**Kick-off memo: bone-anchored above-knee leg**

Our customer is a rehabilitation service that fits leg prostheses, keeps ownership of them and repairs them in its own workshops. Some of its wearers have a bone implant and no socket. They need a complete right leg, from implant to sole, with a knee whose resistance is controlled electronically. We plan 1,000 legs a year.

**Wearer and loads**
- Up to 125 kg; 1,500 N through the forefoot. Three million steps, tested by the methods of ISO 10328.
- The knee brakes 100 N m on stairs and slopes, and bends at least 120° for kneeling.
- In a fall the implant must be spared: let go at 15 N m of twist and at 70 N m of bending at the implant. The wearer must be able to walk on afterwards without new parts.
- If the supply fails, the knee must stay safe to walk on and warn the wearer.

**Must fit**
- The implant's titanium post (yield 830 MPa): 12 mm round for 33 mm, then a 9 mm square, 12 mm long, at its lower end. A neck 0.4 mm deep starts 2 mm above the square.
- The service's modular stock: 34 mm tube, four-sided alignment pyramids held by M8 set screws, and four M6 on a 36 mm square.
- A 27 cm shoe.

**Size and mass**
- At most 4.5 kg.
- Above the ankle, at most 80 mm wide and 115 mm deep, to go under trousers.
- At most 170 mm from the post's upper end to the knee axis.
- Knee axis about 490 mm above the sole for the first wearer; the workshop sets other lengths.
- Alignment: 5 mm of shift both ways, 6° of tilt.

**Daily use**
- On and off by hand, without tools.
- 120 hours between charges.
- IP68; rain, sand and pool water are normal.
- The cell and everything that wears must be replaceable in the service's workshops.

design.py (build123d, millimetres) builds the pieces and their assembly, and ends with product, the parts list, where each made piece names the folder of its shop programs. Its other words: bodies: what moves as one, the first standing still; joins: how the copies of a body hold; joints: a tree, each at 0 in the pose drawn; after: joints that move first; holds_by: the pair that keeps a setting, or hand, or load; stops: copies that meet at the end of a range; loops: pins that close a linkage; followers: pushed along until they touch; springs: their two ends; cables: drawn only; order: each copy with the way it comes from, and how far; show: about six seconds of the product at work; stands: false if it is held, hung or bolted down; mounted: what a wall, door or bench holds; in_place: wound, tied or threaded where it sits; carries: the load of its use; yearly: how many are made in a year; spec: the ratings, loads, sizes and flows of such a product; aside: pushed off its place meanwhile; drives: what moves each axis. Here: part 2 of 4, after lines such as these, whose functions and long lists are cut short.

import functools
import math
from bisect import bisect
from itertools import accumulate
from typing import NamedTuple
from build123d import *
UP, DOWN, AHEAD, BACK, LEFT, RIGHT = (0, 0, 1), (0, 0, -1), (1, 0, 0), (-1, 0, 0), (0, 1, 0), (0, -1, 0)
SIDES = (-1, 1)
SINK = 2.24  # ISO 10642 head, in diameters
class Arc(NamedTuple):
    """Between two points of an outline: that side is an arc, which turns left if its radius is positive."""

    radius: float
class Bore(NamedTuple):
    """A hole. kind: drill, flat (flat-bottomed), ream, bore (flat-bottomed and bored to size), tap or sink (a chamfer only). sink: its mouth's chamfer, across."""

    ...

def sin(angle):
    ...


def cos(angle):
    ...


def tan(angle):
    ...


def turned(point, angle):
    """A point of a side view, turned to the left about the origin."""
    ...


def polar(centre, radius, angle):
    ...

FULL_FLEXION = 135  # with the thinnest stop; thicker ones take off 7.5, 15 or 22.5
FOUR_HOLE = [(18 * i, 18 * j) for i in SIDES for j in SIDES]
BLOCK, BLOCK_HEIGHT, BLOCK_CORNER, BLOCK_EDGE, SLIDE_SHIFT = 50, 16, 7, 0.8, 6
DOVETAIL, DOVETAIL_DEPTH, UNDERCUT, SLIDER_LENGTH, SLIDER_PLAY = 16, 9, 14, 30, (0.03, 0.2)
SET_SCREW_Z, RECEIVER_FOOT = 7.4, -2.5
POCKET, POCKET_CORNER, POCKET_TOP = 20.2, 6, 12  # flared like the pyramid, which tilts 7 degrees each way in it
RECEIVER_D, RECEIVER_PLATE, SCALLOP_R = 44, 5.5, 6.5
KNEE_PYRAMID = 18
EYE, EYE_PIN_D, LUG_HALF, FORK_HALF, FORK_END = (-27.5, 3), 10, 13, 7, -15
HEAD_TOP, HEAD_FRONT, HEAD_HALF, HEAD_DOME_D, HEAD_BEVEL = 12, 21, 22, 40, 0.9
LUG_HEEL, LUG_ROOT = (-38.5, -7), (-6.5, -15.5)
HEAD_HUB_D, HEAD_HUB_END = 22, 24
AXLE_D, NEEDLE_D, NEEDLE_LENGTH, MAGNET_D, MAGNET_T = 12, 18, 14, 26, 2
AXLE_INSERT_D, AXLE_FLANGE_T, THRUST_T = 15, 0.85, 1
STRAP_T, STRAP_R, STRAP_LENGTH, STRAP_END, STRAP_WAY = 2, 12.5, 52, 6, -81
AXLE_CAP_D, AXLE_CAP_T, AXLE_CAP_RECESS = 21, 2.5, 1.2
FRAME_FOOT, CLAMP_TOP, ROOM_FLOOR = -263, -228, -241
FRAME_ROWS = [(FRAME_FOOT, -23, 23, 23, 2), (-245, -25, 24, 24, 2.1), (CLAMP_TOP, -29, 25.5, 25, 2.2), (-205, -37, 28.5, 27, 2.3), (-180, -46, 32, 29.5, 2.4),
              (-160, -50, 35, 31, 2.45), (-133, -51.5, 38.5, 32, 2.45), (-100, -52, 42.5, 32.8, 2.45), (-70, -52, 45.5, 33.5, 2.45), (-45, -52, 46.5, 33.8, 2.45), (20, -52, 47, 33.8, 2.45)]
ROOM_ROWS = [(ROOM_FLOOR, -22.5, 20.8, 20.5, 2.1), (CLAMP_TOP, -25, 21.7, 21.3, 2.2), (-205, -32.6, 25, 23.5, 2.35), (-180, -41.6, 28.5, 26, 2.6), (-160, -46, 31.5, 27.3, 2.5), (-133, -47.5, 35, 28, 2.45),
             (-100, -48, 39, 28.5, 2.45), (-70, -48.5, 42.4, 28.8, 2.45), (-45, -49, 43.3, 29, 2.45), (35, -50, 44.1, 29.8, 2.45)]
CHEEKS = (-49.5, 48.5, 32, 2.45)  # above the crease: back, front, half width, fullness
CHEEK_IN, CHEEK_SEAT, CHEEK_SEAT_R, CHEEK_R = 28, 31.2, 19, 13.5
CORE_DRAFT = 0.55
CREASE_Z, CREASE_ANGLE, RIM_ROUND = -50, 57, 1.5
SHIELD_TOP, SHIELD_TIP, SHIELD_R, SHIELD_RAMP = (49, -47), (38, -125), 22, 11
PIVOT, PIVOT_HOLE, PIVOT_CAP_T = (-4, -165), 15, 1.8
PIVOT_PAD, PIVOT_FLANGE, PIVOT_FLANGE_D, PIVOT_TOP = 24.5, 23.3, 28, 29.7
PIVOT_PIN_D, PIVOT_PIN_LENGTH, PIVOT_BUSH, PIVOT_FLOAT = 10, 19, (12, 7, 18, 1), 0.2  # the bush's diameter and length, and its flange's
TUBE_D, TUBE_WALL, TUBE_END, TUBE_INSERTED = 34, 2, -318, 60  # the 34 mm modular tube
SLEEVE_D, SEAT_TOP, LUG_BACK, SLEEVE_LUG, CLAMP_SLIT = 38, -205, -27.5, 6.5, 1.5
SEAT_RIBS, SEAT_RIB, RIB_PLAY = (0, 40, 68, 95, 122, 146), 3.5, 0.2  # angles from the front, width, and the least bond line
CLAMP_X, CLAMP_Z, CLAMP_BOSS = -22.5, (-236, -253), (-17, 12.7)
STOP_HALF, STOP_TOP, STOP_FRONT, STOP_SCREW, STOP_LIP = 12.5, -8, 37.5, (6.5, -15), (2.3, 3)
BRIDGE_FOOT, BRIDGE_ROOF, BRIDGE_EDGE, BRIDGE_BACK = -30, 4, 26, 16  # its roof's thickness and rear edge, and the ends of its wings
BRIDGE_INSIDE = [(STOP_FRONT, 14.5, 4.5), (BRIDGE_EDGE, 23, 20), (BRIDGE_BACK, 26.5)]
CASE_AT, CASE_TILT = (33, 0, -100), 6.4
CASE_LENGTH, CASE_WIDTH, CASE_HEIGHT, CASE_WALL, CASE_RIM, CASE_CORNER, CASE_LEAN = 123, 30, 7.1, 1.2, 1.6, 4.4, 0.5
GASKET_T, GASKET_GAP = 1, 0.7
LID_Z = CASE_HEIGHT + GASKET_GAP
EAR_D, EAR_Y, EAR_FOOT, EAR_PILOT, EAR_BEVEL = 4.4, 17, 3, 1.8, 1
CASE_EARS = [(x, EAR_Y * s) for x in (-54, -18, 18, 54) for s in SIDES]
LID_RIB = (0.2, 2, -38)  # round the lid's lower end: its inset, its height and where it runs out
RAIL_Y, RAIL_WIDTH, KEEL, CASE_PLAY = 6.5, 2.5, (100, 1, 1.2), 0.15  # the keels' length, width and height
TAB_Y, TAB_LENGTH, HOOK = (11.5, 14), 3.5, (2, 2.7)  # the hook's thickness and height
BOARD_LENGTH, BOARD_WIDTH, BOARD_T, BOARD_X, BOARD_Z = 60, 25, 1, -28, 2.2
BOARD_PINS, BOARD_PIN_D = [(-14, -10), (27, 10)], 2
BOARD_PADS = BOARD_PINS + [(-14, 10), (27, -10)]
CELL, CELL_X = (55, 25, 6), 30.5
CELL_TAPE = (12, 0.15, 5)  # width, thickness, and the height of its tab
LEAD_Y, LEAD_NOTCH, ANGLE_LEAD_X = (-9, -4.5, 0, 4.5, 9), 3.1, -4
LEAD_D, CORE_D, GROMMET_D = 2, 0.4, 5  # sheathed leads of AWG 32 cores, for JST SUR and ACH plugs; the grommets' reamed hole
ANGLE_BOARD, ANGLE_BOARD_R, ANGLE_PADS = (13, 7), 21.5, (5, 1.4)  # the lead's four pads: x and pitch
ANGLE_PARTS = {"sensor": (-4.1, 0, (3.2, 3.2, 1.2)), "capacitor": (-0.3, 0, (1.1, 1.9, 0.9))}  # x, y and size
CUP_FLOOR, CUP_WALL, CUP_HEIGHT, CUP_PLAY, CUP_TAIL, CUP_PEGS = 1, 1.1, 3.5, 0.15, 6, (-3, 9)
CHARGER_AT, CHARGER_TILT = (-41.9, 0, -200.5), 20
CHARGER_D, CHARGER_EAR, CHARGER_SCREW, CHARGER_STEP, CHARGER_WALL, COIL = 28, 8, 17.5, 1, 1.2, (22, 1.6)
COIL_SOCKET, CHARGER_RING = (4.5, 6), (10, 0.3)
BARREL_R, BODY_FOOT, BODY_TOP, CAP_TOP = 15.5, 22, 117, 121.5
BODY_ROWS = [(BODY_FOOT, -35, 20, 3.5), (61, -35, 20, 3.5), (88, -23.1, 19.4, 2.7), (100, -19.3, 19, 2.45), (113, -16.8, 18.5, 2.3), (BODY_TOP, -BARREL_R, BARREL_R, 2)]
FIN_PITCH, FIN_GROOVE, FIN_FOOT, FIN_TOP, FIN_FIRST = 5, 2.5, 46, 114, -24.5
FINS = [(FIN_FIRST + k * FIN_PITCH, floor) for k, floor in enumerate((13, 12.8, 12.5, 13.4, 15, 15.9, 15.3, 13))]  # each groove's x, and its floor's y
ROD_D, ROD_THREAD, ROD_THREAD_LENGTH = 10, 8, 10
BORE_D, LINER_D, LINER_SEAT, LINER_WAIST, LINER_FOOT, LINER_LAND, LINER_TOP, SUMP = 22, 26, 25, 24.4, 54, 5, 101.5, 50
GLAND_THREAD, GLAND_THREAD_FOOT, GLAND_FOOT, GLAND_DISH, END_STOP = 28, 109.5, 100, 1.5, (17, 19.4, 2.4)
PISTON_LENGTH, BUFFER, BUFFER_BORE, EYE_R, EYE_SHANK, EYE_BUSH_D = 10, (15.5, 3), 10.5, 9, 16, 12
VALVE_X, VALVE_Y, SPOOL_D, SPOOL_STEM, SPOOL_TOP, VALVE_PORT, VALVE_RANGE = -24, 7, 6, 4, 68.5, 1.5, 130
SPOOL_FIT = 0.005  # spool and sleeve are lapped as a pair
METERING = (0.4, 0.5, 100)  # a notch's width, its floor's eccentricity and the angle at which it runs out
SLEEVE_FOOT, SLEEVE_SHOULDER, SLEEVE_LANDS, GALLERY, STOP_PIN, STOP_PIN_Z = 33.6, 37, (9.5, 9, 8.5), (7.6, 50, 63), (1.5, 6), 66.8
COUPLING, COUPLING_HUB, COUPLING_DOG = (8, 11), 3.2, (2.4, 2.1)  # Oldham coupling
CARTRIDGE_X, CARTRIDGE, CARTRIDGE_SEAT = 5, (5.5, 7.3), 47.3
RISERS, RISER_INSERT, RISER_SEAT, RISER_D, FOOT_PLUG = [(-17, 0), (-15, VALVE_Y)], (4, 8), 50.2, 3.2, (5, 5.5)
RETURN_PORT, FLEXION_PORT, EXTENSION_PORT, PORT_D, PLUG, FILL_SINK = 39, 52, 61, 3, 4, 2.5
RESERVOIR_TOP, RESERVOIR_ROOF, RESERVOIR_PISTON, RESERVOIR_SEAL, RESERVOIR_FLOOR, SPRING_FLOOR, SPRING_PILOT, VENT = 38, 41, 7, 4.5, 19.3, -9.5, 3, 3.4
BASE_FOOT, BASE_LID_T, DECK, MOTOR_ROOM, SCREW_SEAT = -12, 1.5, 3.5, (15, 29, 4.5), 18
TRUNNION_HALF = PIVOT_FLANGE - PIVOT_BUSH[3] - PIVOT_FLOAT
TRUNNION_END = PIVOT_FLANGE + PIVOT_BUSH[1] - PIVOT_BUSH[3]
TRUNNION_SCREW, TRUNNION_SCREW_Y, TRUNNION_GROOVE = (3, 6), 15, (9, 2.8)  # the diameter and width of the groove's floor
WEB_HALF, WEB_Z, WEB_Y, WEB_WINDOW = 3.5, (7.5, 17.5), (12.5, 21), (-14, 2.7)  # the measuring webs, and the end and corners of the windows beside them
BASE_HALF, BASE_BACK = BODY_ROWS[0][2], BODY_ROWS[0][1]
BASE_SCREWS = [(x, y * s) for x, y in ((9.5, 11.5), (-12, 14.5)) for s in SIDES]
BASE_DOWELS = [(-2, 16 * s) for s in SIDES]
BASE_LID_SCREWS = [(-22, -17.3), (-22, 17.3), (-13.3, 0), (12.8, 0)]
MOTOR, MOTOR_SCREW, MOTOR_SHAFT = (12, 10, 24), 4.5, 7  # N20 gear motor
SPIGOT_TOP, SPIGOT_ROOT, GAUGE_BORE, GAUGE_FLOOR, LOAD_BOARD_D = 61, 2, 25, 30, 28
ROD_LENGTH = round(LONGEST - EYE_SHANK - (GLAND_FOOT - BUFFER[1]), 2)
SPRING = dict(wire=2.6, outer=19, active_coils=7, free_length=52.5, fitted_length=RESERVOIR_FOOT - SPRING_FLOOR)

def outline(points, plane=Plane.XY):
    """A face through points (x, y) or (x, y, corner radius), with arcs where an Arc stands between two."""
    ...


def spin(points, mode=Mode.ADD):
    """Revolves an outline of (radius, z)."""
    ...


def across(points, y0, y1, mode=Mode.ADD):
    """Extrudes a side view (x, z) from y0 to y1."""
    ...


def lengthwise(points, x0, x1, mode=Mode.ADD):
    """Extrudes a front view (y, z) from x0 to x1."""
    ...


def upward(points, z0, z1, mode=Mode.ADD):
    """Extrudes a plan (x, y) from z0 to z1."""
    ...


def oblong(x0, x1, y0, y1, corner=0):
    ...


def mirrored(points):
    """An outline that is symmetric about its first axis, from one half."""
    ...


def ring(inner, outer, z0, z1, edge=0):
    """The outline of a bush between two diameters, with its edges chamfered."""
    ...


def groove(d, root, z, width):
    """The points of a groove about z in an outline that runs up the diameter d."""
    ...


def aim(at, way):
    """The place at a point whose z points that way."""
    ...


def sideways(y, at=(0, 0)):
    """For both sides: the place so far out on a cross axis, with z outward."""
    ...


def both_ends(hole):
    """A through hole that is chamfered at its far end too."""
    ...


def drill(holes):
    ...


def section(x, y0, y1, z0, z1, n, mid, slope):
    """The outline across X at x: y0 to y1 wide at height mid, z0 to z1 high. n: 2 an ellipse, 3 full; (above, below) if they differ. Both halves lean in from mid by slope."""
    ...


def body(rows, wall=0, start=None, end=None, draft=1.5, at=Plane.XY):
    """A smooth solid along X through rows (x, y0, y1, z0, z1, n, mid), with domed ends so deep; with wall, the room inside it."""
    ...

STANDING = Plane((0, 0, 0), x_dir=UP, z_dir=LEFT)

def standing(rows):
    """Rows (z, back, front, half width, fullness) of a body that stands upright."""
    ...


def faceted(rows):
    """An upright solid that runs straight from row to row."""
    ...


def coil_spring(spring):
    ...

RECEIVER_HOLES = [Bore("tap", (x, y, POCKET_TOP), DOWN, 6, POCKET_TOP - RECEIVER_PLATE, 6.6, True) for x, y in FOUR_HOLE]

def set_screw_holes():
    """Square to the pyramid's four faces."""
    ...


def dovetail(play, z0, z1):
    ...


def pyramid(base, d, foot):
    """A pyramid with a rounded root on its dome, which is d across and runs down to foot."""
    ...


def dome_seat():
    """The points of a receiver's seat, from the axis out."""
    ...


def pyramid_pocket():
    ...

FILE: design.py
def make_slider():
    """Two dovetails, crosswise."""
    half, high, (side, floor) = SLIDER_LENGTH / 2, DOVETAIL_DEPTH - SLIDER_PLAY[1], SLIDER_PLAY
    view = [(-half, -floor), (-half, -high), (half, -high), (half, -floor), *dovetail(side, -floor, high)]
    with BuildPart() as slider:
        lengthwise(view, -half, half)
        across([(x, -z) for x, z in view], -half, half, Mode.INTERSECT)
    return slider.part


def make_receiver():
    """Origin in the base of the pyramid that it holds."""
    with BuildPart() as receiver:
        spin([*dome_seat(), (RECEIVER_D / 2, RECEIVER_FOOT), (RECEIVER_D / 2, RECEIVER_PLATE), (0, RECEIVER_PLATE)])
        with BuildSketch(Plane.XY.offset(RECEIVER_FOOT)):
            with Locations(*FOUR_HOLE):
                Circle(SCALLOP_R)
        extrude(amount=RECEIVER_PLATE - RECEIVER_FOOT, mode=Mode.SUBTRACT)
        upward(oblong(-BLOCK / 2, BLOCK / 2, -BLOCK / 2, BLOCK / 2, BLOCK_CORNER), RECEIVER_PLATE, POCKET_TOP)
        pyramid_pocket()
        drill(RECEIVER_HOLES + set_screw_holes())
    return receiver.part


# ---- Knee
HEAD_HOLES = [
    *both_ends(Bore("bore", (0, HEAD_HUB_END, 0), RIGHT, NEEDLE_D - 0.04, 2 * HEAD_HUB_END, NEEDLE_D + 0.6, True)),
    *both_ends(Bore("ream", (EYE[0], LUG_HALF, EYE[1]), RIGHT, EYE_PIN_D - 0.05, 2 * LUG_HALF, EYE_PIN_D + 0.8, True))]
AXLE_LENGTH = 2 * CHEEK_SEAT - 0.1
AXLE_HOLES = [Bore("tap", (0, 0, AXLE_LENGTH / 2 * s), (0, 0, -s), 6, 12, 6.6) for s in SIDES]
STRAP_HOLES = [Bore("ream", (0, 0, STRAP_T), DOWN, AXLE_INSERT_D, STRAP_T, 0, True),
               *[Bore("ream", (ANGLE_BOARD_R + x, 0, STRAP_T), DOWN, BOARD_PIN_D, STRAP_T, 0, True) for x in CUP_PEGS]]
CHARGER = Plane(CHARGER_AT, x_dir=(-sin(CHARGER_TILT), 0, cos(CHARGER_TILT)), z_dir=(-cos(CHARGER_TILT), 0, -sin(CHARGER_TILT)))
CASE = Plane(CASE_AT, x_dir=(sin(CASE_TILT), 0, cos(CASE_TILT)), z_dir=(-cos(CASE_TILT), 0, sin(CASE_TILT)))
TAB_END = CASE.from_local_coords((-CASE_LENGTH / 2 - TAB_LENGTH, 0, CASE_HEIGHT))
STOP_FOOT = CASE.from_local_coords((CASE_LENGTH / 2, 0, LID_Z + CASE_WALL)).Z + CASE_PLAY
STOP_REBATE = CASE.from_local_coords((CASE_LENGTH / 2 - STOP_LIP[1], 0, LID_Z + CASE_WALL)).X
room_row = lambda z: tuple(a + (b - a) * (z - ROOM_ROWS[-2][0]) / (ROOM_ROWS[-1][0] - ROOM_ROWS[-2][0]) for a, b in zip(*ROOM_ROWS[-2:]))
STOP_WALL = room_row(STOP_SCREW[1])[2]
STOP_SCREW_HEAD = STOP_WALL + 2.6
FRAME_HOLES = [
    Bore("ream", (0, 40, 0), RIGHT, AXLE_INSERT_D, 80, 0, True),
    Bore("ream", (PIVOT[0], 40, PIVOT[1]), RIGHT, PIVOT_HOLE, 80, 0, True),
    *[Bore("drill", (STOP_SCREW_HEAD + 1, STOP_SCREW[0] * s, STOP_SCREW[1]), BACK, 3.4, 7, 3 * SINK + 2, True) for s in SIDES],
    *[Bore("tap", tuple(CHARGER.from_local_coords((CHARGER_SCREW * s, 0, -CHARGER_STEP))), tuple(-CHARGER.z_dir), 2, 8, 0, True) for s in SIDES],
    Bore("drill", tuple(CHARGER.from_local_coords((0, 0, -CHARGER_STEP))), tuple(-CHARGER.z_dir), 5, 8, 0, True)]
STOP_HOLES = [Bore("tap", (STOP_FRONT, STOP_SCREW[0] * s, STOP_SCREW[1]), BACK, 3, 6.2) for s in SIDES]
BRIDGE_HOLES = [Bore("drill", (STOP_FRONT, STOP_SCREW[0] * s, STOP_SCREW[1]), AHEAD, 3.4, STOP_WALL - STOP_FRONT, 0, True) for s in SIDES]
SLEEVE_HOLES = [
    Bore("bore", (0, 0, 0), UP, TUBE_D, SEAT_TOP - FRAME_FOOT, TUBE_D + 1.2, True),
    *[hole for z in CLAMP_Z for hole in (
        Bore("flat", (CLAMP_X, -SLEEVE_LUG - 8, z - FRAME_FOOT), LEFT, 9, 8),
        Bore("drill", (CLAMP_X, -SLEEVE_LUG, z - FRAME_FOOT), LEFT, 5.5, SLEEVE_LUG - CLAMP_SLIT / 2),
        Bore("tap", (CLAMP_X, CLAMP_SLIT / 2, z - FRAME_FOOT), LEFT, 5, SLEEVE_LUG + 3, 0, True))]]


def make_knee_head():
    rear = LUG_HEEL[0]
    with BuildPart() as head:
        across([(*LUG_HEEL, 2), (*LUG_ROOT, 10), (12, LUG_ROOT[1], 8), (HEAD_FRONT, -7, 4), (HEAD_FRONT, HEAD_TOP), (-32, HEAD_TOP, 2), (rear, 6, 2)], -HEAD_HALF, HEAD_HALF)
        upward(mirrored([(HEAD_FRONT, 13, 12), (14, HEAD_HALF), (-11.5, HEAD_HALF), (-18, LUG_HALF, 5.5), (rear, LUG_HALF)]), -BLOCK, BLOCK, Mode.INTERSECT)
        for s in SIDES:
            lengthwise([((HEAD_HALF - HEAD_BEVEL) * s, HEAD_TOP), (HEAD_HALF * s, HEAD_TOP), (HEAD_HALF * s, HEAD_TOP - HEAD_BEVEL)], rear, HEAD_FRONT, Mode.SUBTRACT)
        with BuildSketch(Plane.XZ):
            Circle(HEAD_HUB_D / 2)
        extrude(amount=HEAD_HUB_END, both=True)
        pyramid(KNEE_PYRAMID, HEAD_DOME_D, HEAD_TOP)
        upward(oblong(2 * rear, FORK_END, -FORK_HALF, FORK_HALF, 4.2), -BLOCK, BLOCK, Mode.SUBTRACT)
        drill(HEAD_HOLES)
    return head.part


def make_spacer():
    with BuildPart() as spacer:
        spin(ring(AXLE_D + 2, NEEDLE_D - 0.1, NEEDLE_LENGTH - HEAD_HUB_END, HEAD_HUB_END - NEEDLE_LENGTH, 0.4))
    return spacer.part


def make_axle():
    with BuildPart() as axle:
        spin(ring(0, AXLE_D - 0.02, -AXLE_LENGTH / 2, AXLE_LENGTH / 2, 0.6))
        drill(AXLE_HOLES)
    return axle.part


def make_axle_insert():
    """Origin in the face of its flange that lies on the cheek's strap."""
    r, spigot, flange, length = AXLE_D / 2, AXLE_INSERT_D / 2 - 0.02, HEAD_HUB_D / 2, CHEEK_SEAT - CHEEK_IN + STRAP_T
    with BuildPart() as insert:
        spin([(r + 0.3, -AXLE_FLANGE_T), (flange, -AXLE_FLANGE_T), (flange, 0), (spigot, 0), (spigot, length - 0.3), (spigot - 0.3, length), (r + 0.3, length), (r, length - 0.3), (r, 0.3 - AXLE_FLANGE_T)])
    return insert.part


def strap_plan():
    lean = math.degrees(math.acos((STRAP_R - STRAP_END) / STRAP_LENGTH))
    end = (STRAP_LENGTH, 0)
    return [polar(end, STRAP_END, -lean), Arc(STRAP_END), polar(end, STRAP_END, lean), polar((0, 0), STRAP_R, lean), Arc(STRAP_R), (-STRAP_R, 0), Arc(STRAP_R), polar((0, 0), STRAP_R, -lean)]


def make_cheek_strap():
    """Bonded inside a cheek, it takes the damper's pull of up to 2.75 kN off the axle's hole and spreads it over 11 cm2 of the frame. Origin on the axle, in the bonded face."""
    with BuildPart() as strap:
        upward(strap_plan(), 0, STRAP_T)
        drill(STRAP_HOLES)
    return strap.part


def make_axle_cap():
    floor = AXLE_CAP_T - AXLE_CAP_RECESS
    with BuildPart() as cap:
        spin([(3.2, 0), (AXLE_CAP_D / 2, 0), (AXLE_CAP_D / 2, AXLE_CAP_T, 1.5), (7.8, AXLE_CAP_T), (7.8 - AXLE_CAP_RECESS, floor), (3.2, floor)])
    return cap.part


def make_eye_pin():
    """Ground to f7 for the eye's bush, and pressed into the head's lugs."""
    with BuildPart() as pin:
        spin(ring(0, EYE_PIN_D - 0.02, -LUG_HALF, LUG_HALF, 0.5))
    return pin.part


def cheek_y(z):
    """A cheek's inner face, which has the core's draft."""
    return CHEEK_IN + (z + HEAD_HUB_D / 2) * tan(CORE_DRAFT)


def crease(x):
    return x, CREASE_Z + x * tan(CREASE_ANGLE)


def keyhole(play):
    """The plan of the clamp sleeve, larger by play."""
    r, half, blend = SLEEVE_D / 2 + play, SLEEVE_LUG + play, 4.5 - play
    x = -math.sqrt((r + blend) ** 2 - (half + blend) ** 2)
    meet = [v * r / (r + blend) for v in (x, half + blend)]
    return [(r, 0), Arc(r), tuple(meet), Arc(-blend), (x, half), (LUG_BACK - play, half, 3 + play), (LUG_BACK - play, -half, 3 + play), (x, -half), Arc(-blend), (meet[0], -meet[1]), Arc(r)]


@functools.cache
def calf():
    return body(standing(FRAME_ROWS), draft=0.7, at=STANDING)


@functools.cache
def frame_skin():
    """The frame's outside, as the two halves of its mould form it."""
    boss_x, boss_r = CLAMP_BOSS
    back, front, half, n = CHEEKS
    rise = Vector(SHIELD_TOP[0] - SHIELD_TIP[0], 0, SHIELD_TOP[1] - SHIELD_TIP[1])
    slant = Plane((0, 0, CREASE_Z), x_dir=(-sin(CREASE_ANGLE), 0, cos(CREASE_ANGLE)), z_dir=LEFT)
    plan = lambda grow, lift: Pos(0, 0, lift) * (slant * section(0, (back - grow) / cos(CREASE_ANGLE), (front + grow) / cos(CREASE_ANGLE), -half - grow, half + grow, n, 0, tan(0.7)))
    with BuildPart() as shield:
        extrude(outline([(-10, -17), (-8, -17), Arc(SHIELD_R), (-8, 17), (-10, 17)], Plane((SHIELD_TIP[0], 0, SHIELD_TIP[1]))), rise.length + 20, dir=rise.normalized())
        split(bisect_by=Plane((SHIELD_TOP[0], 0, SHIELD_TOP[1]), z_dir=(-cos(SHIELD_RAMP), 0, -sin(SHIELD_RAMP))))
    with BuildPart() as boss:
        spin([(0, FRAME_FOOT), (boss_r, FRAME_FOOT), (boss_r, CLAMP_Z[0] + 3), (boss_r - 6, CLAMP_TOP + 5), (0, CLAMP_TOP + 5)])
    with BuildPart() as skin:
        add(calf())
        across([(60, 1), polar((0, 0), CHEEK_R, 79), Arc(CHEEK_R), polar((0, 0), CHEEK_R, 200), (-3.5, -34, 40), (*crease(-7.5), 25), crease(-60), (-60, 30), (60, 30)], -50, 50, Mode.SUBTRACT)
        add(Solid.make_loft([plan(6, -310), plan(6, -11), plan(0, 1), plan(0, 150)], ruled=True), mode=Mode.INTERSECT)
        add(shield.part)
        add(boss.part.moved(Location((boss_x, 0, 0))))
        with Locations(*sideways(CHEEK_SEAT)):
            Cone(CHEEK_SEAT_R, CHEEK_SEAT_R + 5, 5, align=(Align.CENTER, Align.CENTER, Align.MIN), mode=Mode.SUBTRACT)
        with Locations(*[place for z in CLAMP_Z for place in sideways(SLEEVE_LUG - 1, (CLAMP_X, z))]):
            Cone(4.7, 5.1, 20, align=(Align.CENTER, Align.CENTER, Align.MIN), mode=Mode.SUBTRACT)
        rim = skin.faces().filter_by(GeomType.PLANE).filter_by(lambda face: face.normal_at().Z > 0.9).sort_by(SortBy.AREA)[-1]
        fillet(rim.edges().sort_by(Axis.X)[-2:], RIM_ROUND)
    return skin.part


@functools.cache
def frame_room():
    """The frame's inside, with flat cheeks, pads for the pivots, ribs round the sleeve, and rails and hooks for the case: the core that draws upward."""
    low, high, draft = ROOM_FLOOR - 1, ROOM_ROWS[-1][0] + 1, tan(CORE_DRAFT)
    reach, hook, ledge = PIVOT_FLANGE_D / 2, TAB_END.X - CASE_PLAY, TAB_END.Z - CASE_RIM * sin(CASE_TILT)
    pad = lambda z: PIVOT_PAD + (z - PIVOT[1] + reach) * draft
    rail = lambda z: CASE_AT[0] + (z - CASE_AT[2]) * tan(CASE_TILT)
    rib = lambda z: SEAT_RIB / 2 + (SEAT_TOP - z) * draft
    with BuildPart() as room:
        add(body(standing(ROOM_ROWS), draft=0, at=STANDING))
        lengthwise([(cheek_y(low), low), (cheek_y(high), high), (-cheek_y(high), high), (-cheek_y(low), low)], -60, 60, Mode.INTERSECT)
        for s in SIDES:
            loft([outline([(PIVOT[0] - w, pad(z) * s), (PIVOT[0] + w, pad(z) * s), (PIVOT[0] + w + 8, 35 * s), (PIVOT[0] - w - 8, 35 * s)], Plane.XY.offset(z))
                  for z, w in ((low, reach + 2), (PIVOT[1] + reach + 1, reach + 0.5))], mode=Mode.SUBTRACT)
            loft([outline([(rail(z), RAIL_Y * s - RAIL_WIDTH / 2), (rail(z) + 8, RAIL_Y * s - RAIL_WIDTH), (rail(z) + 8, RAIL_Y * s + RAIL_WIDTH), (rail(z), RAIL_Y * s + RAIL_WIDTH / 2)], Plane.XY.offset(z))
                  for z in (low, STOP_FOOT - 4)], mode=Mode.SUBTRACT)
            for angle in SEAT_RIBS:
                loft([outline([turned(p, angle * s) for p in oblong(SLEEVE_D / 2 + RIB_PLAY + (z - low) * draft, TUBE_D, -rib(z), rib(z))], Plane.XY.offset(z))
                      for z in (low, SEAT_TOP - 0.5)], mode=Mode.SUBTRACT)
            for front, top in ((40, ledge), (hook, ledge + HOOK[1])):
                grown = lambda z: (ledge - z) * draft
                loft([outline(oblong(hook - HOOK[0] - grown(z), front + grown(z), *sorted(((TAB_Y[0] - grown(z)) * s, (TAB_Y[1] + grown(z)) * s))), Plane.XY.offset(z)) for z in (low, top)], mode=Mode.SUBTRACT)
    return room.part


@functools.cache
def frame_seat():
    """The sleeve's seat and the clamp's slit: the core that draws downward."""
    low = FRAME_FOOT - 15
    taper = (CLAMP_TOP - low) * tan(CORE_DRAFT)
    with BuildPart() as core:
        loft([outline(keyhole(0.05 + taper), Plane.XY.offset(low)), outline(keyhole(0.05), Plane.XY.offset(CLAMP_TOP))])
        loft([outline(oblong(-36, -20, -w, w), Plane.XY.offset(z)) for z, w in ((low, 0.8 + taper), (CLAMP_TOP - 1, 0.8))])
    return core.part


def make_frame():
    with BuildPart() as frame:
        add(frame_skin())
        add(frame_room(), mode=Mode.SUBTRACT)
        add(frame_seat(), mode=Mode.SUBTRACT)
        drill(FRAME_HOLES)
    return frame.part


def make_stop_bridge():
    """Bonded round the inside of the frame's front from cheek to cheek. Kneeling with 100 N m presses the stop into it with 3.2 kN forward and 1.8 kN up;
    its roof is the beam that takes this to the side walls, so the front wall doesn't bend."""
    top, (_, knuckle, wing) = STOP_TOP + BRIDGE_ROOF, BRIDGE_INSIDE
    with BuildPart() as bridge:
        extrude(Face(STANDING * section(*standing([room_row(BRIDGE_FOOT)])[0], 0)), top - BRIDGE_FOOT, dir=UP)
        upward(oblong(BRIDGE_BACK, 2 * STOP_FRONT, -CHEEK_IN, CHEEK_IN), BRIDGE_FOOT, top, Mode.INTERSECT)
        upward(mirrored(BRIDGE_INSIDE), BRIDGE_FOOT, STOP_TOP, Mode.SUBTRACT)
        upward(mirrored([(*knuckle[:2], 8), wing]), STOP_TOP, top, Mode.SUBTRACT)
        drill(BRIDGE_HOLES)
    return bridge.part


def make_flexion_stop():
    """Lies under the bridge's roof, where the head's lug lands; its screws only keep it there, and its lip keeps the case on its rails."""
    heel, root = turned(LUG_HEEL, FULL_FLEXION), turned(LUG_ROOT, FULL_FLEXION)
    toe = [h + (r - h) * (STOP_TOP - heel[1]) / (root[1] - heel[1]) for h, r in zip(heel, root)]
    back, low = STOP_REBATE - STOP_LIP[0], STOP_FOOT - STOP_LIP[1]
    with BuildPart() as stop:
        across([(*heel, 5.5), (heel[0], -29, 5.5), (back, STOP_FOOT + 1), (back, low), (STOP_REBATE, low), (STOP_REBATE, STOP_FOOT), (STOP_FRONT, STOP_FOOT), (STOP_FRONT, STOP_TOP), tuple(toe)],
               -STOP_HALF, STOP_HALF)
        drill(STOP_HOLES)
    return stop.part


def make_pivot_insert():
    """Holds the bush in the plane of the frame's wall, so the damper's force bears on the hole and doesn't pry at the bond; its flange is captive between wall and cylinder.
    Origin in the face toward the cylinder."""
    bore, spigot, flange, top, rim = PIVOT_BUSH[0] / 2, PIVOT_HOLE / 2 - 0.04, PIVOT_PAD - PIVOT_FLANGE, PIVOT_TOP - PIVOT_FLANGE, PIVOT_FLANGE_D / 2
    with BuildPart() as insert:
        spin([(bore + 0.4, 0), (rim - 0.3, 0), (rim, 0.3), (rim, flange), (spigot, flange), (spigot, top - 0.3), (spigot - 0.3, top), (bore, top), (bore, 0.4)])
    return insert.part


PIVOT_JOURNAL, PULL_HOLE = PIVOT_PIN_D - 0.02, Bore("tap", (0, 0, 0), DOWN, 4, 6, 4.4)


def make_pivot_pin():
    """A trunnion: pressed through its bush into the cylinder's base until it is flush with the bush, clear of the cap, and drawn out by its thread.
    A set screw in its groove keeps it from walking. Origin in its outer end."""
    bar, r, z = ring(0, PIVOT_JOURNAL, -PIVOT_PIN_LENGTH, 0, 0.5), PIVOT_JOURNAL / 2, TRUNNION_SCREW_Y - TRUNNION_END
    root, floor = (size / 2 for size in TRUNNION_GROOVE)
    mouth = floor + r - root
    with BuildPart() as pin:
        spin(bar[:2] + [(r, z - mouth), (root, z - floor, 0.5), (root, z + floor, 0.5), (r, z + mouth)] + bar[2:])
        drill([PULL_HOLE])
    return pin.part


def make_pivot_cap():
    """Bedded in silicone, and prised off by its edge."""
    with BuildPart() as cap:
        spin(ring(0, PIVOT_HOLE - 0.1, 0, PIVOT_CAP_T, 0.3))
    return cap.part


def make_clamp_sleeve():
    """Bonded in over nearly all of the tube's inserted length; its upper part stands in the frame's unslit wall."""
    with BuildPart() as sleeve:
        upward(keyhole(0), 0, CLAMP_TOP - FRAME_FOOT)
        spin(ring(0, SLEEVE_D, CLAMP_TOP - FRAME_FOOT, SEAT_TOP - FRAME_FOOT))
        upward(oblong(2 * LUG_BACK, 0, -CLAMP_SLIT / 2, CLAMP_SLIT / 2), 0, SEAT_TOP - FRAME_FOOT, Mode.SUBTRACT)
        drill(SLEEVE_HOLES)
    return sleeve.part


# ---- Hydraulic unit
VALVES = [(VALVE_X, VALVE_Y * s) for s in SIDES]  # flexion, extension
PORTS = [(-VALVE_Y, RETURN_PORT, -4), (VALVE_Y, RETURN_PORT, -4), (-VALVE_Y, FLEXION_PORT, -6), (0, EXTENSION_PORT, -9), (VALVE_Y, EXTENSION_PORT, -8)]  # y, z, end
PLUG_FLOOR, FOOT_PLUG_SEAT = BASE_BACK + PLUG + 0.8, BODY_FOOT + FOOT_PLUG[1] - 0.3
GLAND_HOLE = Bore("tap", (0, 0, BODY_TOP), DOWN, GLAND_THREAD, BODY_TOP - GLAND_THREAD_FOOT + 0.5, GLAND_THREAD + 0.6, fine=1)
SEAL_LEAD_IN = (GLAND_HOLE.drill / 2, BODY_TOP - GLAND_HOLE.drill_depth, 30)  # radius, height, angle
FILL_HOLE = Bore("tap", (BASE_BACK + FILL_SINK, 0, RETURN_PORT), AHEAD, 4, 6.2)

BODY_HOLES = [
    GLAND_HOLE,
    Bore("bore", (0, 0, BODY_TOP), DOWN, LINER_D, BODY_TOP - LINER_FOOT - LINER_LAND),
    Bore("bore", (0, 0, BODY_TOP), DOWN, LINER_SEAT, BODY_TOP - LINER_FOOT),
    Bore("flat", (0, 0, BODY_TOP), DOWN, BORE_D, BODY_TOP - SUMP),
    Bore("bore", (0, 0, BODY_FOOT), UP, BORE_D, RESERVOIR_TOP - BODY_FOOT, BORE_D + 1.2),
    Bore("flat", (0, 0, BODY_FOOT), UP, BORE_D - 3, RESERVOIR_ROOF - BODY_FOOT),
    *[hole for s in SIDES for hole in (
        Bore("ream", (CARTRIDGE_X * s, 0, RESERVOIR_ROOF), UP, CARTRIDGE[0], CARTRIDGE_SEAT - RESERVOIR_ROOF),
        Bore("drill", (CARTRIDGE_X * s, 0, CARTRIDGE_SEAT), UP, PORT_D, SUMP - CARTRIDGE_SEAT, 0, True))],
    *[hole for x, y in VALVES for hole in (
        Bore("bore", (x, y, BODY_FOOT), UP, SLEEVE_LANDS[0], SLEEVE_SHOULDER - BODY_FOOT, SLEEVE_LANDS[0] + 0.6),
        Bore("ream", (x, y, SLEEVE_SHOULDER), UP, SLEEVE_LANDS[1], GALLERY[2] - 1 - SLEEVE_SHOULDER),
        Bore("ream", (x, y, GALLERY[2] - 1), UP, SLEEVE_LANDS[2], SPOOL_TOP + 1.3 - GALLERY[2]))],
    *[hole for x, y in RISERS for hole in (
        Bore("ream", (x, y, BODY_FOOT), UP, FOOT_PLUG[0], FOOT_PLUG_SEAT - BODY_FOOT, FOOT_PLUG[0] + 0.6),
        Bore("ream", (x, y, FOOT_PLUG_SEAT), UP, RISER_INSERT[0], RISER_SEAT - FOOT_PLUG_SEAT),
        Bore("drill", (x, y, RISER_SEAT), UP, RISER_D, EXTENSION_PORT - RISER_SEAT))],
    *[Bore("tap", (x, y, BODY_FOOT), UP, 4, 10.5, 4.4) for x, y in BASE_SCREWS],
    *[Bore("ream", (x, y, BODY_FOOT), UP, 3, 4.5, 3.4) for x, y in BASE_DOWELS],
    *[Bore("ream", (BASE_BACK, y, z), AHEAD, PLUG, PLUG_FLOOR - BASE_BACK) for y, z, _ in PORTS],
    *[Bore("drill", (PLUG_FLOOR, y, z), AHEAD, PORT_D, end - PLUG_FLOOR, 0, True) for y, z, end in PORTS],
    Bore("flat", (BASE_BACK, 0, RETURN_PORT), AHEAD, 8.2, FILL_SINK),
    FILL_HOLE,
    Bore("drill", (PLUG_FLOOR, 0, RETURN_PORT), AHEAD, PORT_D, PORTS[0][2] - PLUG_FLOOR, 0, True)]
TRUNNION_SCREWS = [(0, TRUNNION_SCREW_Y * s) for s in SIDES]
MOTOR_FACE, MOTOR_HEAD = BODY_FOOT - DECK, 1.8
MOTOR_SCREWS = [Bore("flat", (x + MOTOR_SCREW * s, y, BODY_FOOT), DOWN, 3.4, MOTOR_HEAD) for x, y in VALVES for s in SIDES]
BASE_HOLES = [
    Bore("flat", (0, 0, BODY_FOOT), DOWN, BORE_D + 0.4, BODY_FOOT - RESERVOIR_FLOOR),
    Bore("flat", (0, 0, RESERVOIR_FLOOR), DOWN, SPRING["outer"] + 1, RESERVOIR_FLOOR - SPRING_FLOOR),
    *[Bore("drill", (x, y, BODY_FOOT), DOWN, 4.5, BODY_FOOT - SCREW_SEAT, 0, True) for x, y in BASE_SCREWS],
    *[Bore("flat", (x, y, BASE_FOOT), UP, 7.4, SCREW_SEAT - BASE_FOOT) for x, y in BASE_SCREWS],
    *[Bore("tap", (x, y, BASE_FOOT), UP, 2.5, 5.5, 2.8) for x, y in BASE_LID_SCREWS],
    *[Bore("tap", (x, y, BASE_FOOT), UP, TRUNNION_SCREW[0], 8.5, 3.4) for x, y in TRUNNION_SCREWS],
    *[Bore("ream", (x, y, BODY_FOOT), DOWN, 3, 4, 3.4) for x, y in BASE_DOWELS],
    *[Bore("drill", (x, y, BODY_FOOT), DOWN, 4.1, DECK, 0, True) for x, y in VALVES],
    *MOTOR_SCREWS,
    *[Bore("drill", (*hole.at[:2], BODY_FOOT - MOTOR_HEAD), DOWN, 1.8, DECK - MOTOR_HEAD, 0, True) for hole in MOTOR_SCREWS],
    Bore("drill", (0, 0, BASE_FOOT), UP, VENT, SPRING_FLOOR - BASE_FOOT, 0, True),
    *both_ends(Bore("ream", (0, TRUNNION_HALF, 0), RIGHT, PIVOT_JOURNAL - 0.025, 2 * TRUNNION_HALF, PIVOT_PIN_D + 0.6, True))]
BASE_PLAN = mirrored([(BARREL_R, TRUNNION_HALF, 9), (-15, TRUNNION_HALF, 7), (-20, BASE_HALF, 7), (BASE_BACK, BASE_HALF, 11)])
BASE_LID_HOLES = [*[(x, y, 2.9) for x, y in BASE_LID_SCREWS], *[(x, y, GROMMET_D - 0.4) for x, y in VALVES], *[(x, y, VENT) for x, y in [(0, 0), *BASE_SCREWS, *TRUNNION_SCREWS]]]
GROMMET_HOLES = [Bore("ream", (x, y, BASE_LID_T), DOWN, GROMMET_D, BASE_LID_T, 0, True) for x, y in VALVES]
WINDOWS = [oblong(x0, x1, *WEB_Z, WEB_WINDOW[1]) for x0, x1 in ((WEB_WINDOW[0], -WEB_HALF), (WEB_HALF, BARREL_R + 4))]
LINER_PORT = GLAND_FOOT - 1.5
LINER_HOLES = [Bore("drill", (*polar((0, 0), LINER_D / 2, a), LINER_PORT - LINER_FOOT), (*polar((0, 0), -1, a), 0), 2, 3, 0, True) for a in (0, 90, 180, 270)]
GLAND_HOLES = [Bore("drill", (0, 11 * s, CAP_TOP - GLAND_DISH), DOWN, 2.5, 2.5) for s in SIDES]
ROD_SEAL_Z, GLAND_SEAL_Z, GUIDE_LENGTH = 113, 103.4, 10
WIPER, WIPER_LIP = (16, 3), (15, 1)  # its groove, and the lip that keeps it there
WIPER_FOOT = CAP_TOP - GLAND_DISH - WIPER_LIP[1] - WIPER[1]
COUPLING_TOP = MOTOR_FACE + MOTOR_SHAFT - COUPLING_HUB + COUPLING[1]
SPOOL_FOOT, SPOOL_SEAL_Z, SPOOL_GROOVE, SPOOL_NECK = COUPLING_TOP - COUPLING_HUB, 35.2, (2.4, 1.4), (4.6, 2.8)
SLEEVE_FITS, SLEEVE_GROOVE, SLEEVE_SEAL_Z = (-0.04, 0.035, 0.035), (8, 1.4), (SLEEVE_FOOT + SLEEVE_SHOULDER) / 2  # the upper two lands stay tight in hot aluminium
STOP_FLOOR, SPOOL_PLAY = STOP_PIN_Z - 1, 0.04
VALVE_ROWS = (FLEXION_PORT, EXTENSION_PORT)
SPOOL_HOLES = [
    Bore("drill", (0, 0, SPOOL_TOP), DOWN, PORT_D, SPOOL_TOP - RETURN_PORT + 1),
    *[Bore("drill", (-SPOOL_D / 2, 0, z), AHEAD, d, SPOOL_D, 0, True) for z, d in ((RETURN_PORT, 2.5), *[(z, VALVE_PORT) for z in VALVE_ROWS])],
    Bore("drill", (0, SPOOL_D / 2, STOP_PIN_Z), RIGHT, STOP_PIN[0], SPOOL_D, 0, True)]
VALVE_SLEEVE_HOLES = [Bore("drill", (-SLEEVE_LANDS[1] / 2, 0, z), AHEAD, d, SLEEVE_LANDS[1], 0, True) for z, d in ((RETURN_PORT, PORT_D), *[(z, VALVE_PORT) for z in VALVE_ROWS])]
RESERVOIR_HOLE = Bore("tap", (0, 0, -SPRING_PILOT), UP, 3, 6, 3.4)
EYE_HALF = FORK_HALF - 0.2
EYE_HOLES = [*both_ends(Bore("bore", (0, EYE_HALF, 0), RIGHT, EYE_BUSH_D, 2 * EYE_HALF, EYE_BUSH_D + 0.6, True)),
             Bore("tap", (0, 0, -EYE_SHANK), UP, ROD_THREAD, EYE_SHANK - 3, ROD_THREAD + 0.1, True, 1)]  # the small countersink leaves a face for the rod's shoulder
PISTON_GROOVE, RESERVOIR_GROOVE, ROD_GROOVE, SMALL_GROOVE, GLIDE_RING = (17.2, 2.7), (18.6, 2.7), (13.3, 2.7), 2.1, (20.2, 2.6)


def barrel():
    return faceted([(z, back, BARREL_R, half, n) for z, back, half, n in BODY_ROWS])


def make_cylinder_body():
    """Oil from under the piston passes the flexion valve, oil from above it the extension valve; both open into the reservoir, and check valves lead back.
    Each side of the piston has a relief valve. Inserts, plugs, sleeves and liner each seat on a shoulder, and only their last millimetres are tight."""
    mouth, height, angle = SEAL_LEAD_IN
    with BuildPart() as cylinder:
        add(barrel())
        for x, floor in FINS:
            for s in SIDES:
                across(oblong(x - FIN_GROOVE / 2, x + FIN_GROOVE / 2, FIN_FOOT, FIN_TOP, FIN_GROOVE / 2), *sorted((floor * s, 2 * BASE_HALF * s)), Mode.SUBTRACT)
        drill(BODY_HOLES)
        spin([(0, height), (mouth, height), (mouth - 1, height - 1 / tan(angle)), (0, height - 1 / tan(angle))], Mode.SUBTRACT)
    return cylinder.part


def make_cylinder_base():
    """Holds the valves' motors, the reservoir's spring and the two trunnions. Windows leave a web above each trunnion, which the damper's force must pass;
    the moment gauge lies on the right one, which 100 N m strain by 0.04%. The screws clamp only the deck above the webs."""
    length, width, corner = MOTOR_ROOM
    with BuildPart() as base:
        upward(BASE_PLAN, BASE_FOOT, BODY_FOOT)
        upward(oblong(VALVE_X - length / 2, VALVE_X + length / 2, -width / 2, width / 2, corner), BASE_FOOT, MOTOR_FACE, Mode.SUBTRACT)
        for s in SIDES:
            for window in WINDOWS:
                across(window, *sorted((WEB_Y[0] * s, PIVOT_PAD * s)), Mode.SUBTRACT)
            across(oblong(WEB_WINDOW[0], BARREL_R, *WEB_Z, WEB_WINDOW[1]), *sorted((WEB_Y[1] * s, PIVOT_PAD * s)), Mode.SUBTRACT)
        drill(BASE_HOLES)
    return base.part


def make_base_lid():
    """Seals the motors' room; the spring's room and the screws' pockets drain through it."""
    with BuildPart() as lid:
        upward(BASE_PLAN, 0, BASE_LID_T)
        for x, y, d in BASE_LID_HOLES:
            with Locations((x, y)):
                Hole(d / 2)
        drill(GROMMET_HOLES)
    return lid.part


def make_liner():
    r, land, waist, length = BORE_D / 2, LINER_SEAT / 2 + 0.025, LINER_WAIST / 2, LINER_TOP - LINER_FOOT
    with BuildPart() as liner:
        spin([(r, 0), (land - 0.4, 0), (land, 0.4), (land, LINER_LAND), (waist, LINER_LAND + 0.7), (waist, length), (r + 0.3, length), (r, length - 0.8)])
        drill(LINER_HOLES)
    return liner.part


def make_gland():
    """The buffer lies in a ring that meets the piston when the rubber has given a fifth, and keeps it away from the liner's ports."""
    thread, land, spigot, rod, floor = GLAND_THREAD / 2, LINER_D - 0.06, BORE_D / 2 - 0.03, ROD_D + 0.2, CAP_TOP - GLAND_DISH
    inner, outer, stop, lip = END_STOP[0] / 2, END_STOP[1] / 2, GLAND_FOOT - END_STOP[2], WIPER_LIP[0] / 2
    with BuildPart() as gland:
        spin([(6.3, GLAND_FOOT), (inner, GLAND_FOOT), (inner, stop), (outer, stop), (outer, GLAND_FOOT),
              (spigot - 0.3, GLAND_FOOT), (spigot, GLAND_FOOT + 0.3), (spigot, LINER_TOP), (land / 2 - 0.3, LINER_TOP), (land / 2, LINER_TOP + 0.3),
              *groove(land, 23.6, GLAND_SEAL_Z, SMALL_GROOVE), (land / 2, GLAND_THREAD_FOOT), (thread - 0.7, GLAND_THREAD_FOOT), (thread, GLAND_THREAD_FOOT + 0.7),
              *groove(GLAND_THREAD, GLAND_THREAD - 1.6, BODY_TOP - 1, 2)[:3], (BARREL_R, BODY_TOP), (BARREL_R, CAP_TOP - 0.5), (BARREL_R - 0.5, CAP_TOP), (BARREL_R - 1.2, CAP_TOP),
              (BARREL_R - 1.2 - GLAND_DISH, floor), (lip, floor), *groove(2 * lip, WIPER[0], WIPER_FOOT + WIPER[1] / 2, WIPER[1])[:0:-1], (rod / 2, WIPER_FOOT),
              *groove(rod, ROD_GROOVE[0], ROD_SEAL_Z, ROD_GROOVE[1])[::-1],
              (rod / 2, GLAND_FOOT + GUIDE_LENGTH), (6, GLAND_FOOT + GUIDE_LENGTH), (6, GLAND_FOOT + 0.3)])
        drill(GLAND_HOLES)
    return gland.part


def make_rod():
    """Origin in the shoulder that the piston is screwed against."""
    r, thread, neck = ROD_D / 2 - 0.015, ROD_THREAD / 2, ROD_THREAD / 2 - 0.75
    end = [(r, -1), (r - 0.3, 0), (neck, 0), (neck, 1.5), (thread, 1.5), (thread, ROD_THREAD_LENGTH - 0.8), (thread - 0.6, ROD_THREAD_LENGTH - 0.2), (0, ROD_THREAD_LENGTH - 0.2)]
    with BuildPart() as rod:
        spin([(x, -z) for x, z in reversed(end)] + [(x, ROD_LENGTH + z) for x, z in end])
    return rod.part


def piston_skirt(length, seal, seat):
    d = BORE_D - 0.06
    return [(d / 2 - 0.4, 0), (d / 2, 0.4), *groove(d, seat[0], seal, seat[1]), (d / 2, length - 0.4), (d / 2 - 0.4, length)]


def make_piston():
    with BuildPart() as piston:
        spin([(ROD_THREAD / 2, 0), *piston_skirt(PISTON_LENGTH, PISTON_LENGTH / 2, PISTON_GROOVE), (ROD_THREAD / 2, PISTON_LENGTH)])
    return piston.part


def make_reservoir_piston():
    """Its pilot centres the spring. While the unit is filled, an M3 rod through the base's vent holds it back by the oil's reserve."""
    r = SPRING["outer"] / 2 - SPRING["wire"] - 0.2
    with BuildPart() as piston:
        spin([(0, -SPRING_PILOT), (r - 0.5, -SPRING_PILOT), (r, 0.5 - SPRING_PILOT), (r, 0), *piston_skirt(RESERVOIR_PISTON, RESERVOIR_SEAL, RESERVOIR_GROOVE), (0, RESERVOIR_PISTON)])
        drill([RESERVOIR_HOLE])
    return piston.part


def make_reservoir_spring():
    return coil_spring(SPRING)


def make_buffer():
    with BuildPart() as buffer:
        spin(ring(BUFFER_BORE, BUFFER[0], 0, BUFFER[1]))
    return buffer.part


def make_rod_eye():
    tangent = math.degrees(math.acos(EYE_R / math.hypot(EYE_HALF, EYE_SHANK)) - math.atan2(EYE_SHANK, EYE_HALF))
    with BuildPart() as eye:
        across([polar((0, 0), EYE_R, tangent), Arc(EYE_R), (0, EYE_R), Arc(EYE_R), polar((0, 0), EYE_R, 180 - tangent), (-EYE_HALF, -EYE_SHANK), (EYE_HALF, -EYE_SHANK)], -EYE_HALF, EYE_HALF)
        drill(EYE_HOLES)
    return eye.part


def metering_floor(start):
    """Centre and radius of the floor of the notch that trails the cross hole at that angle."""
    _, offset, sweep = METERING
    return polar((0, 0), offset, start - sweep), (SPOOL_D - SPOOL_FIT) / 2 - offset


def make_spool():
    """Hollow, and open to the reservoir at its neck. Its cross holes shut at 29 degrees; from there two opposed notches meter the oil, and run out at 115.
    On a stair (9.5 mL/s) they brake 30 N m at 61 degrees, 60 at 70 and 100 at 76. The same spool serves both valves.
    Shut, its gap of 2.5 um a side passes 0.004 mL/s at 38 bar: the locked knee sinks 0.02 degrees a second under 40 N m."""
    d, stem, (width, _, sweep) = SPOOL_D - SPOOL_FIT, SPOOL_STEM - SPOOL_PLAY, METERING
    with BuildPart() as spool:
        spin([(0, SPOOL_FOOT), (1.3, SPOOL_FOOT), (1.49, SPOOL_FOOT + 0.2), (1.49, COUPLING_TOP), (stem / 2, COUPLING_TOP), *groove(stem, SPOOL_GROOVE[0], SPOOL_SEAL_Z, SPOOL_GROOVE[1]),
              (stem / 2, SLEEVE_SHOULDER), (d / 2 - 0.3, SLEEVE_SHOULDER), (d / 2, SLEEVE_SHOULDER + 0.3), *groove(d, SPOOL_NECK[0], RETURN_PORT + 0.3, SPOOL_NECK[1]),
              (d / 2, SPOOL_TOP - 0.3), (d / 2 - 0.3, SPOOL_TOP), (0, SPOOL_TOP)])
        upward(oblong(1, 2, -2, 2), SPOOL_FOOT, COUPLING_TOP, Mode.SUBTRACT)
        drill(SPOOL_HOLES)
        for start in (0, 180):
            centre, floor = metering_floor(start)
            upward([polar(centre, floor, start), Arc(-floor), polar(centre, floor, start - sweep), polar(centre, SPOOL_D, start - sweep), polar(centre, SPOOL_D, start)],
                   EXTENSION_PORT - width / 2, EXTENSION_PORT + width / 2, Mode.SUBTRACT)
    return spool.part


def stop_sector():
    """The room that the spool's stop pin sweeps."""
    middle = 90 + VALVE_RANGE / 2
    apex = polar((0, 0), -STOP_PIN[0] / 2 / sin(VALVE_RANGE / 2), middle)
    return [apex, *[polar(apex, SLEEVE_LANDS[0], angle) for angle in (90, middle, 90 + VALVE_RANGE)]]


def make_valve_sleeve():
    """Its gallery brings the pressure to opposed ports, so the spool bears no side load. The spool's pin meets the ends of its notch: there the controller finds the valve's zero.
    Its bore is finished in a ring that grips it as the cylinder body will, so it is round and to size when pressed in."""
    (low, middle, top), (gallery, gallery_foot, gallery_top) = [(d + fit) / 2 for d, fit in zip(SLEEVE_LANDS, SLEEVE_FITS)], GALLERY
    r, stem, waist = SPOOL_D / 2, SPOOL_STEM / 2, gallery / 2
    with BuildPart() as sleeve:
        spin([(stem, SLEEVE_FOOT), (low, SLEEVE_FOOT), *groove(2 * low, SLEEVE_GROOVE[0], SLEEVE_SEAL_Z, SLEEVE_GROOVE[1]), (low, SLEEVE_SHOULDER), (waist, SLEEVE_SHOULDER),
              (waist, RETURN_PORT + 2), (middle, RETURN_PORT + 2), (middle, gallery_foot - 0.3), (middle - 0.3, gallery_foot), (waist, gallery_foot), (waist, gallery_top), (top, gallery_top),
              (top, SPOOL_TOP - 0.3), (top - 0.3, SPOOL_TOP), (r, SPOOL_TOP), (r, SLEEVE_SHOULDER), (stem + 0.2, SLEEVE_SHOULDER), (stem, SLEEVE_SHOULDER - 0.12)])
        upward(stop_sector(), STOP_FLOOR, SPOOL_TOP, Mode.SUBTRACT)
        drill(VALVE_SLEEVE_HOLES)
    return sleeve.part


# ---- Electronics
def case_plan(inset, z):
    x, y = CASE_LENGTH / 2 - inset, CASE_WIDTH / 2 - inset
    return outline(oblong(-x, x, -y, y, CASE_CORNER - inset), Plane.XY.offset(z))


def peg(x, y, d, z0, z1, mode=Mode.ADD):
    """A round pin with draft, d across at its root z0."""
    with Locations(aim((x, y, z0), UP if z1 > z0 else DOWN)):
        Cone(d / 2, d / 2 - abs(z1 - z0) * tan(1), abs(z1 - z0), align=(Align.CENTER, Align.CENTER, Align.MIN), mode=mode)


def ears(z, height, taper):
    """The eight ears for the lid's screws, from z up or down."""
    r = EAR_D / 2
    for x, y in CASE_EARS:
        s, root = y / EAR_Y, CASE_WIDTH / 2 - CASE_WALL
        plan = [(x - r, root * s), (x + r, root * s), (x + r, y), Arc(r * s), (x, y + r * s), Arc(r * s), (x - r, y)]
        face = outline(plan, Plane.XY.offset(z))
        extrude(face if face.normal_at().Z * height > 0 else -face, abs(height), taper=taper)


def case_outside():
    """Its keels run between the frame's rails, and its two tabs stand in the frame's hooks. The top ears are bevelled to clear the frame's wall."""
    (length, width, height), keel, tip = KEEL, RAIL_Y - RAIL_WIDTH / 2 - CASE_PLAY, EAR_Y + EAR_D / 2
    with BuildPart() as outside:
        loft([case_plan(CASE_LEAN, 0), case_plan(0, CASE_HEIGHT)])
        fillet(outside.edges().group_by(Axis.Z)[0], 2)
        ears(CASE_HEIGHT, EAR_FOOT - CASE_HEIGHT, 1)
        for s in SIDES:
            lengthwise([(keel * s, 0), ((keel - 0.2) * s, -height), ((keel - width) * s, -height), ((keel - width) * s, 0)], -length / 2, length / 2)
            upward(oblong(-CASE_LENGTH / 2 - TAB_LENGTH, CASE_CORNER - CASE_LENGTH / 2, *sorted(y * s for y in TAB_Y)), CASE_HEIGHT - CASE_RIM, CASE_HEIGHT)
            lengthwise([((tip - EAR_BEVEL) * s, EAR_FOOT), (tip * s, EAR_FOOT), (tip * s, EAR_FOOT + EAR_BEVEL)], CASE_EARS[-1][0] - EAR_D, CASE_LENGTH / 2, Mode.SUBTRACT)
    return outside.part


def make_case():
    """Each lead lies in a slit seal in its notch, so it can be unplugged and lifted out when the lid is off."""
    floor = CASE_HEIGHT - LEAD_NOTCH
    notch = lambda at: [(at - LEAD_NOTCH / 2 - 0.1, CASE_HEIGHT + 1), (at - LEAD_NOTCH / 2, floor, 1), (at + LEAD_NOTCH / 2, floor, 1), (at + LEAD_NOTCH / 2 + 0.1, CASE_HEIGHT + 1)]
    with BuildPart() as hollow:
        loft([case_plan(CASE_RIM + CASE_HEIGHT * tan(1), CASE_WALL), case_plan(CASE_RIM, CASE_HEIGHT)])
        fillet(hollow.edges().group_by(Axis.Z)[0], 0.7)
    with BuildPart() as case:
        add(case_outside())
        add(hollow.part, mode=Mode.SUBTRACT)
        for x, y in CASE_EARS:
            peg(x, y, 2 * EAR_Y - CASE_WIDTH - 0.1, CASE_HEIGHT, LID_Z)
            peg(x, y, EAR_PILOT, LID_Z, EAR_FOOT, Mode.SUBTRACT)
        for x, y in BOARD_PADS:
            peg(BOARD_X + x, y, 3, CASE_WALL, BOARD_Z)
        for x, y in BOARD_PINS:
            peg(BOARD_X + x, y, BOARD_PIN_D - 0.2, BOARD_Z, BOARD_Z + BOARD_T - 0.1)
        for y in LEAD_Y:
            lengthwise(notch(y), -CASE_LENGTH, 3 - CASE_LENGTH / 2, Mode.SUBTRACT)
        across(notch(ANGLE_LEAD_X), CASE_WIDTH / 2 - 2, CASE_WIDTH, Mode.SUBTRACT)
    return case.part


def make_case_gasket():
    """Self-adhesive closed-cell foam, which the lid squeezes by 30%."""
    with BuildPart() as gasket:
        extrude(case_plan(0, 0) - case_plan(CASE_RIM, 0), GASKET_T, dir=UP)
    return gasket.part


def make_case_lid():
    """Its posts hold the board down, and its rib keeps it flat on the gasket where the leads' seals push up. Origin in its underside."""
    inset, height, end = LID_RIB
    top, lean = CASE_WALL + height, height * tan(1)
    with BuildPart() as lid:
        loft([case_plan(inset, CASE_WALL), case_plan(inset + lean, top)])
        loft([case_plan(inset + CASE_RIM, CASE_WALL), case_plan(inset + CASE_RIM - lean, top)], mode=Mode.SUBTRACT)
        across([(end, CASE_WALL), (CASE_LENGTH, CASE_WALL), (CASE_LENGTH, top), (end - height, top)], -CASE_WIDTH, CASE_WIDTH, Mode.SUBTRACT)
        extrude(case_plan(0, 0), CASE_WALL, dir=UP)
        ears(0, CASE_WALL, 0)
        with Locations(*CASE_EARS):
            Hole(1.2)
        for x, y in BOARD_PADS:
            peg(BOARD_X + x, y, 3, 0, BOARD_Z + BOARD_T - LID_Z)
    return lid.part


def make_cell_tape():
    """Pull-out tape, whose tab stands beside the cell's upper end: the cell is never pried. Origin under the cell's middle."""
    (width, thick, tab), half = CELL_TAPE, CELL[0] / 2
    with BuildPart() as tape:
        across([(-half, 0), (half + 2 * thick, 0), (half + 2 * thick, tab), (half + thick, tab), (half + thick, thick), (-half, thick)], -width / 2, width / 2)
    return tape.part


def make_main_board():
    with BuildPart() as board:
        upward(oblong(-BOARD_LENGTH / 2, BOARD_LENGTH / 2, -BOARD_WIDTH / 2, BOARD_WIDTH / 2, 2), 0, BOARD_T)
        with Locations(*BOARD_PINS):
            Hole(BOARD_PIN_D / 2)
    return board.part


def make_angle_board():
    with BuildPart() as board:
        upward(oblong(-ANGLE_BOARD[0] / 2, ANGLE_BOARD[0] / 2, -ANGLE_BOARD[1] / 2, ANGLE_BOARD[1] / 2, 1), 0, BOARD_T)
    return board.part


CUP_END, CUP_LEAD_Z = ANGLE_BOARD[0] / 2 + CUP_TAIL, CUP_FLOOR + 0.1 + LEAD_D / 2


def cup_plan(grow):
    """The potting cup's room, larger by grow."""
    half = ANGLE_BOARD[1] / 2 + CUP_PLAY + grow
    return oblong(-ANGLE_BOARD[0] / 2 - CUP_PLAY - grow, CUP_END + grow, -half, half, 1 + grow)


def make_potting_cup():
    """Holds the angle board and the end of its soldered lead under resin, so no contact lies outside the case. Its pegs stand in the strap. Origin in its underside."""
    r = LEAD_D / 2
    with BuildPart() as cup:
        extrude(outline(cup_plan(CUP_WALL)), CUP_HEIGHT, taper=1)
        upward(cup_plan(0), CUP_FLOOR, CUP_HEIGHT, Mode.SUBTRACT)
        lengthwise([(-r, CUP_HEIGHT), (-r, CUP_LEAD_Z), Arc(r), (r, CUP_LEAD_Z), (r, CUP_HEIGHT)], CUP_END, CUP_END + 2 * CUP_WALL, Mode.SUBTRACT)
        for x in CUP_PEGS:
            peg(x, 0, BOARD_PIN_D - 0.1, 0, 0.3 - STRAP_T)
    return cup.part


def make_potting():
    """The resin, as it sets round the board, its parts and the lead."""
    with BuildPart() as resin:
        upward(cup_plan(0), CUP_FLOOR, CUP_HEIGHT)
        add(make_angle_board().moved(Location((0, 0, CUP_FLOOR))), mode=Mode.SUBTRACT)
        for x, y, size in ANGLE_PARTS.values():
            with Locations((x, y, CUP_FLOOR + BOARD_T)):
                Box(*size, align=(Align.CENTER, Align.CENTER, Align.MIN), mode=Mode.SUBTRACT)
        drill([Bore("flat", (CUP_END, 0, CUP_LEAD_Z), BACK, LEAD_D, CUP_TAIL - 0.5)])
    return resin.part


def make_load_board():
    with BuildPart() as board:
        spin(ring(0, LOAD_BOARD_D - 0.3, 0, BOARD_T))
    return board.part


def under_charger():
    return CHARGER.to_local_coords(calf())


def charger_crown():
    """The charging cover before it is fitted to the calf and hollowed. Origin in its outer face."""
    def plan(grow, z):
        big, small = CHARGER_D / 2 + grow, CHARGER_EAR / 2 + grow
        angle = math.degrees(math.acos((big - small) / CHARGER_SCREW))
        half = [polar((CHARGER_SCREW, 0), small, -angle), Arc(small), polar((CHARGER_SCREW, 0), small, angle), polar((0, 0), big, angle), Arc(big), polar((0, 0), big, 180 - angle)]
        return outline(half + [p if isinstance(p, Arc) else (-p[0], -p[1]) for p in half], Plane.XY.offset(z))

    groove_r, sunk = CHARGER_RING
    with BuildPart() as crown:
        loft([plan(0.5, -14), plan(0, -CHARGER_STEP)])
        spin([(0, -CHARGER_STEP), (CHARGER_D / 2 - 0.5, -CHARGER_STEP), (CHARGER_D / 2 - 2, 0, 2), (groove_r + sunk, 0), (groove_r, -sunk), (groove_r - sunk, 0), (0, 0)])
        for s in SIDES:
            peg(CHARGER_SCREW * s, 0, 2.4, -CHARGER_STEP, -9, Mode.SUBTRACT)
        drill([Bore("sink", (CHARGER_SCREW * s, 0, -CHARGER_STEP), DOWN, 2.2, 1.3, 2 * SINK) for s in SIDES])
    return crown.part


def charger_hollow():
    with BuildPart() as hollow:
        peg(0, 0, COIL[0] + 2, -15, -CHARGER_WALL)
    return hollow.part


def make_charging_cover():
    with BuildPart() as cover:
        add(charger_crown())
        add(charger_hollow(), mode=Mode.SUBTRACT)
        add(under_charger(), mode=Mode.SUBTRACT)
    return cover.part


# ---- Tube and foot
TUBE_LENGTH, TUBE_BORE = FRAME_FOOT + TUBE_INSERTED - TUBE_END, TUBE_D - 2 * TUBE_WALL
TUBE_SEAL, TUBE_PLUG, TUBE_CONNECTOR, TUBE_CONNECTOR_Z, FOAM_RING, SLACK_R = 1.6, (27, 8), (7, 26), -247, (6, 32, 8), 10
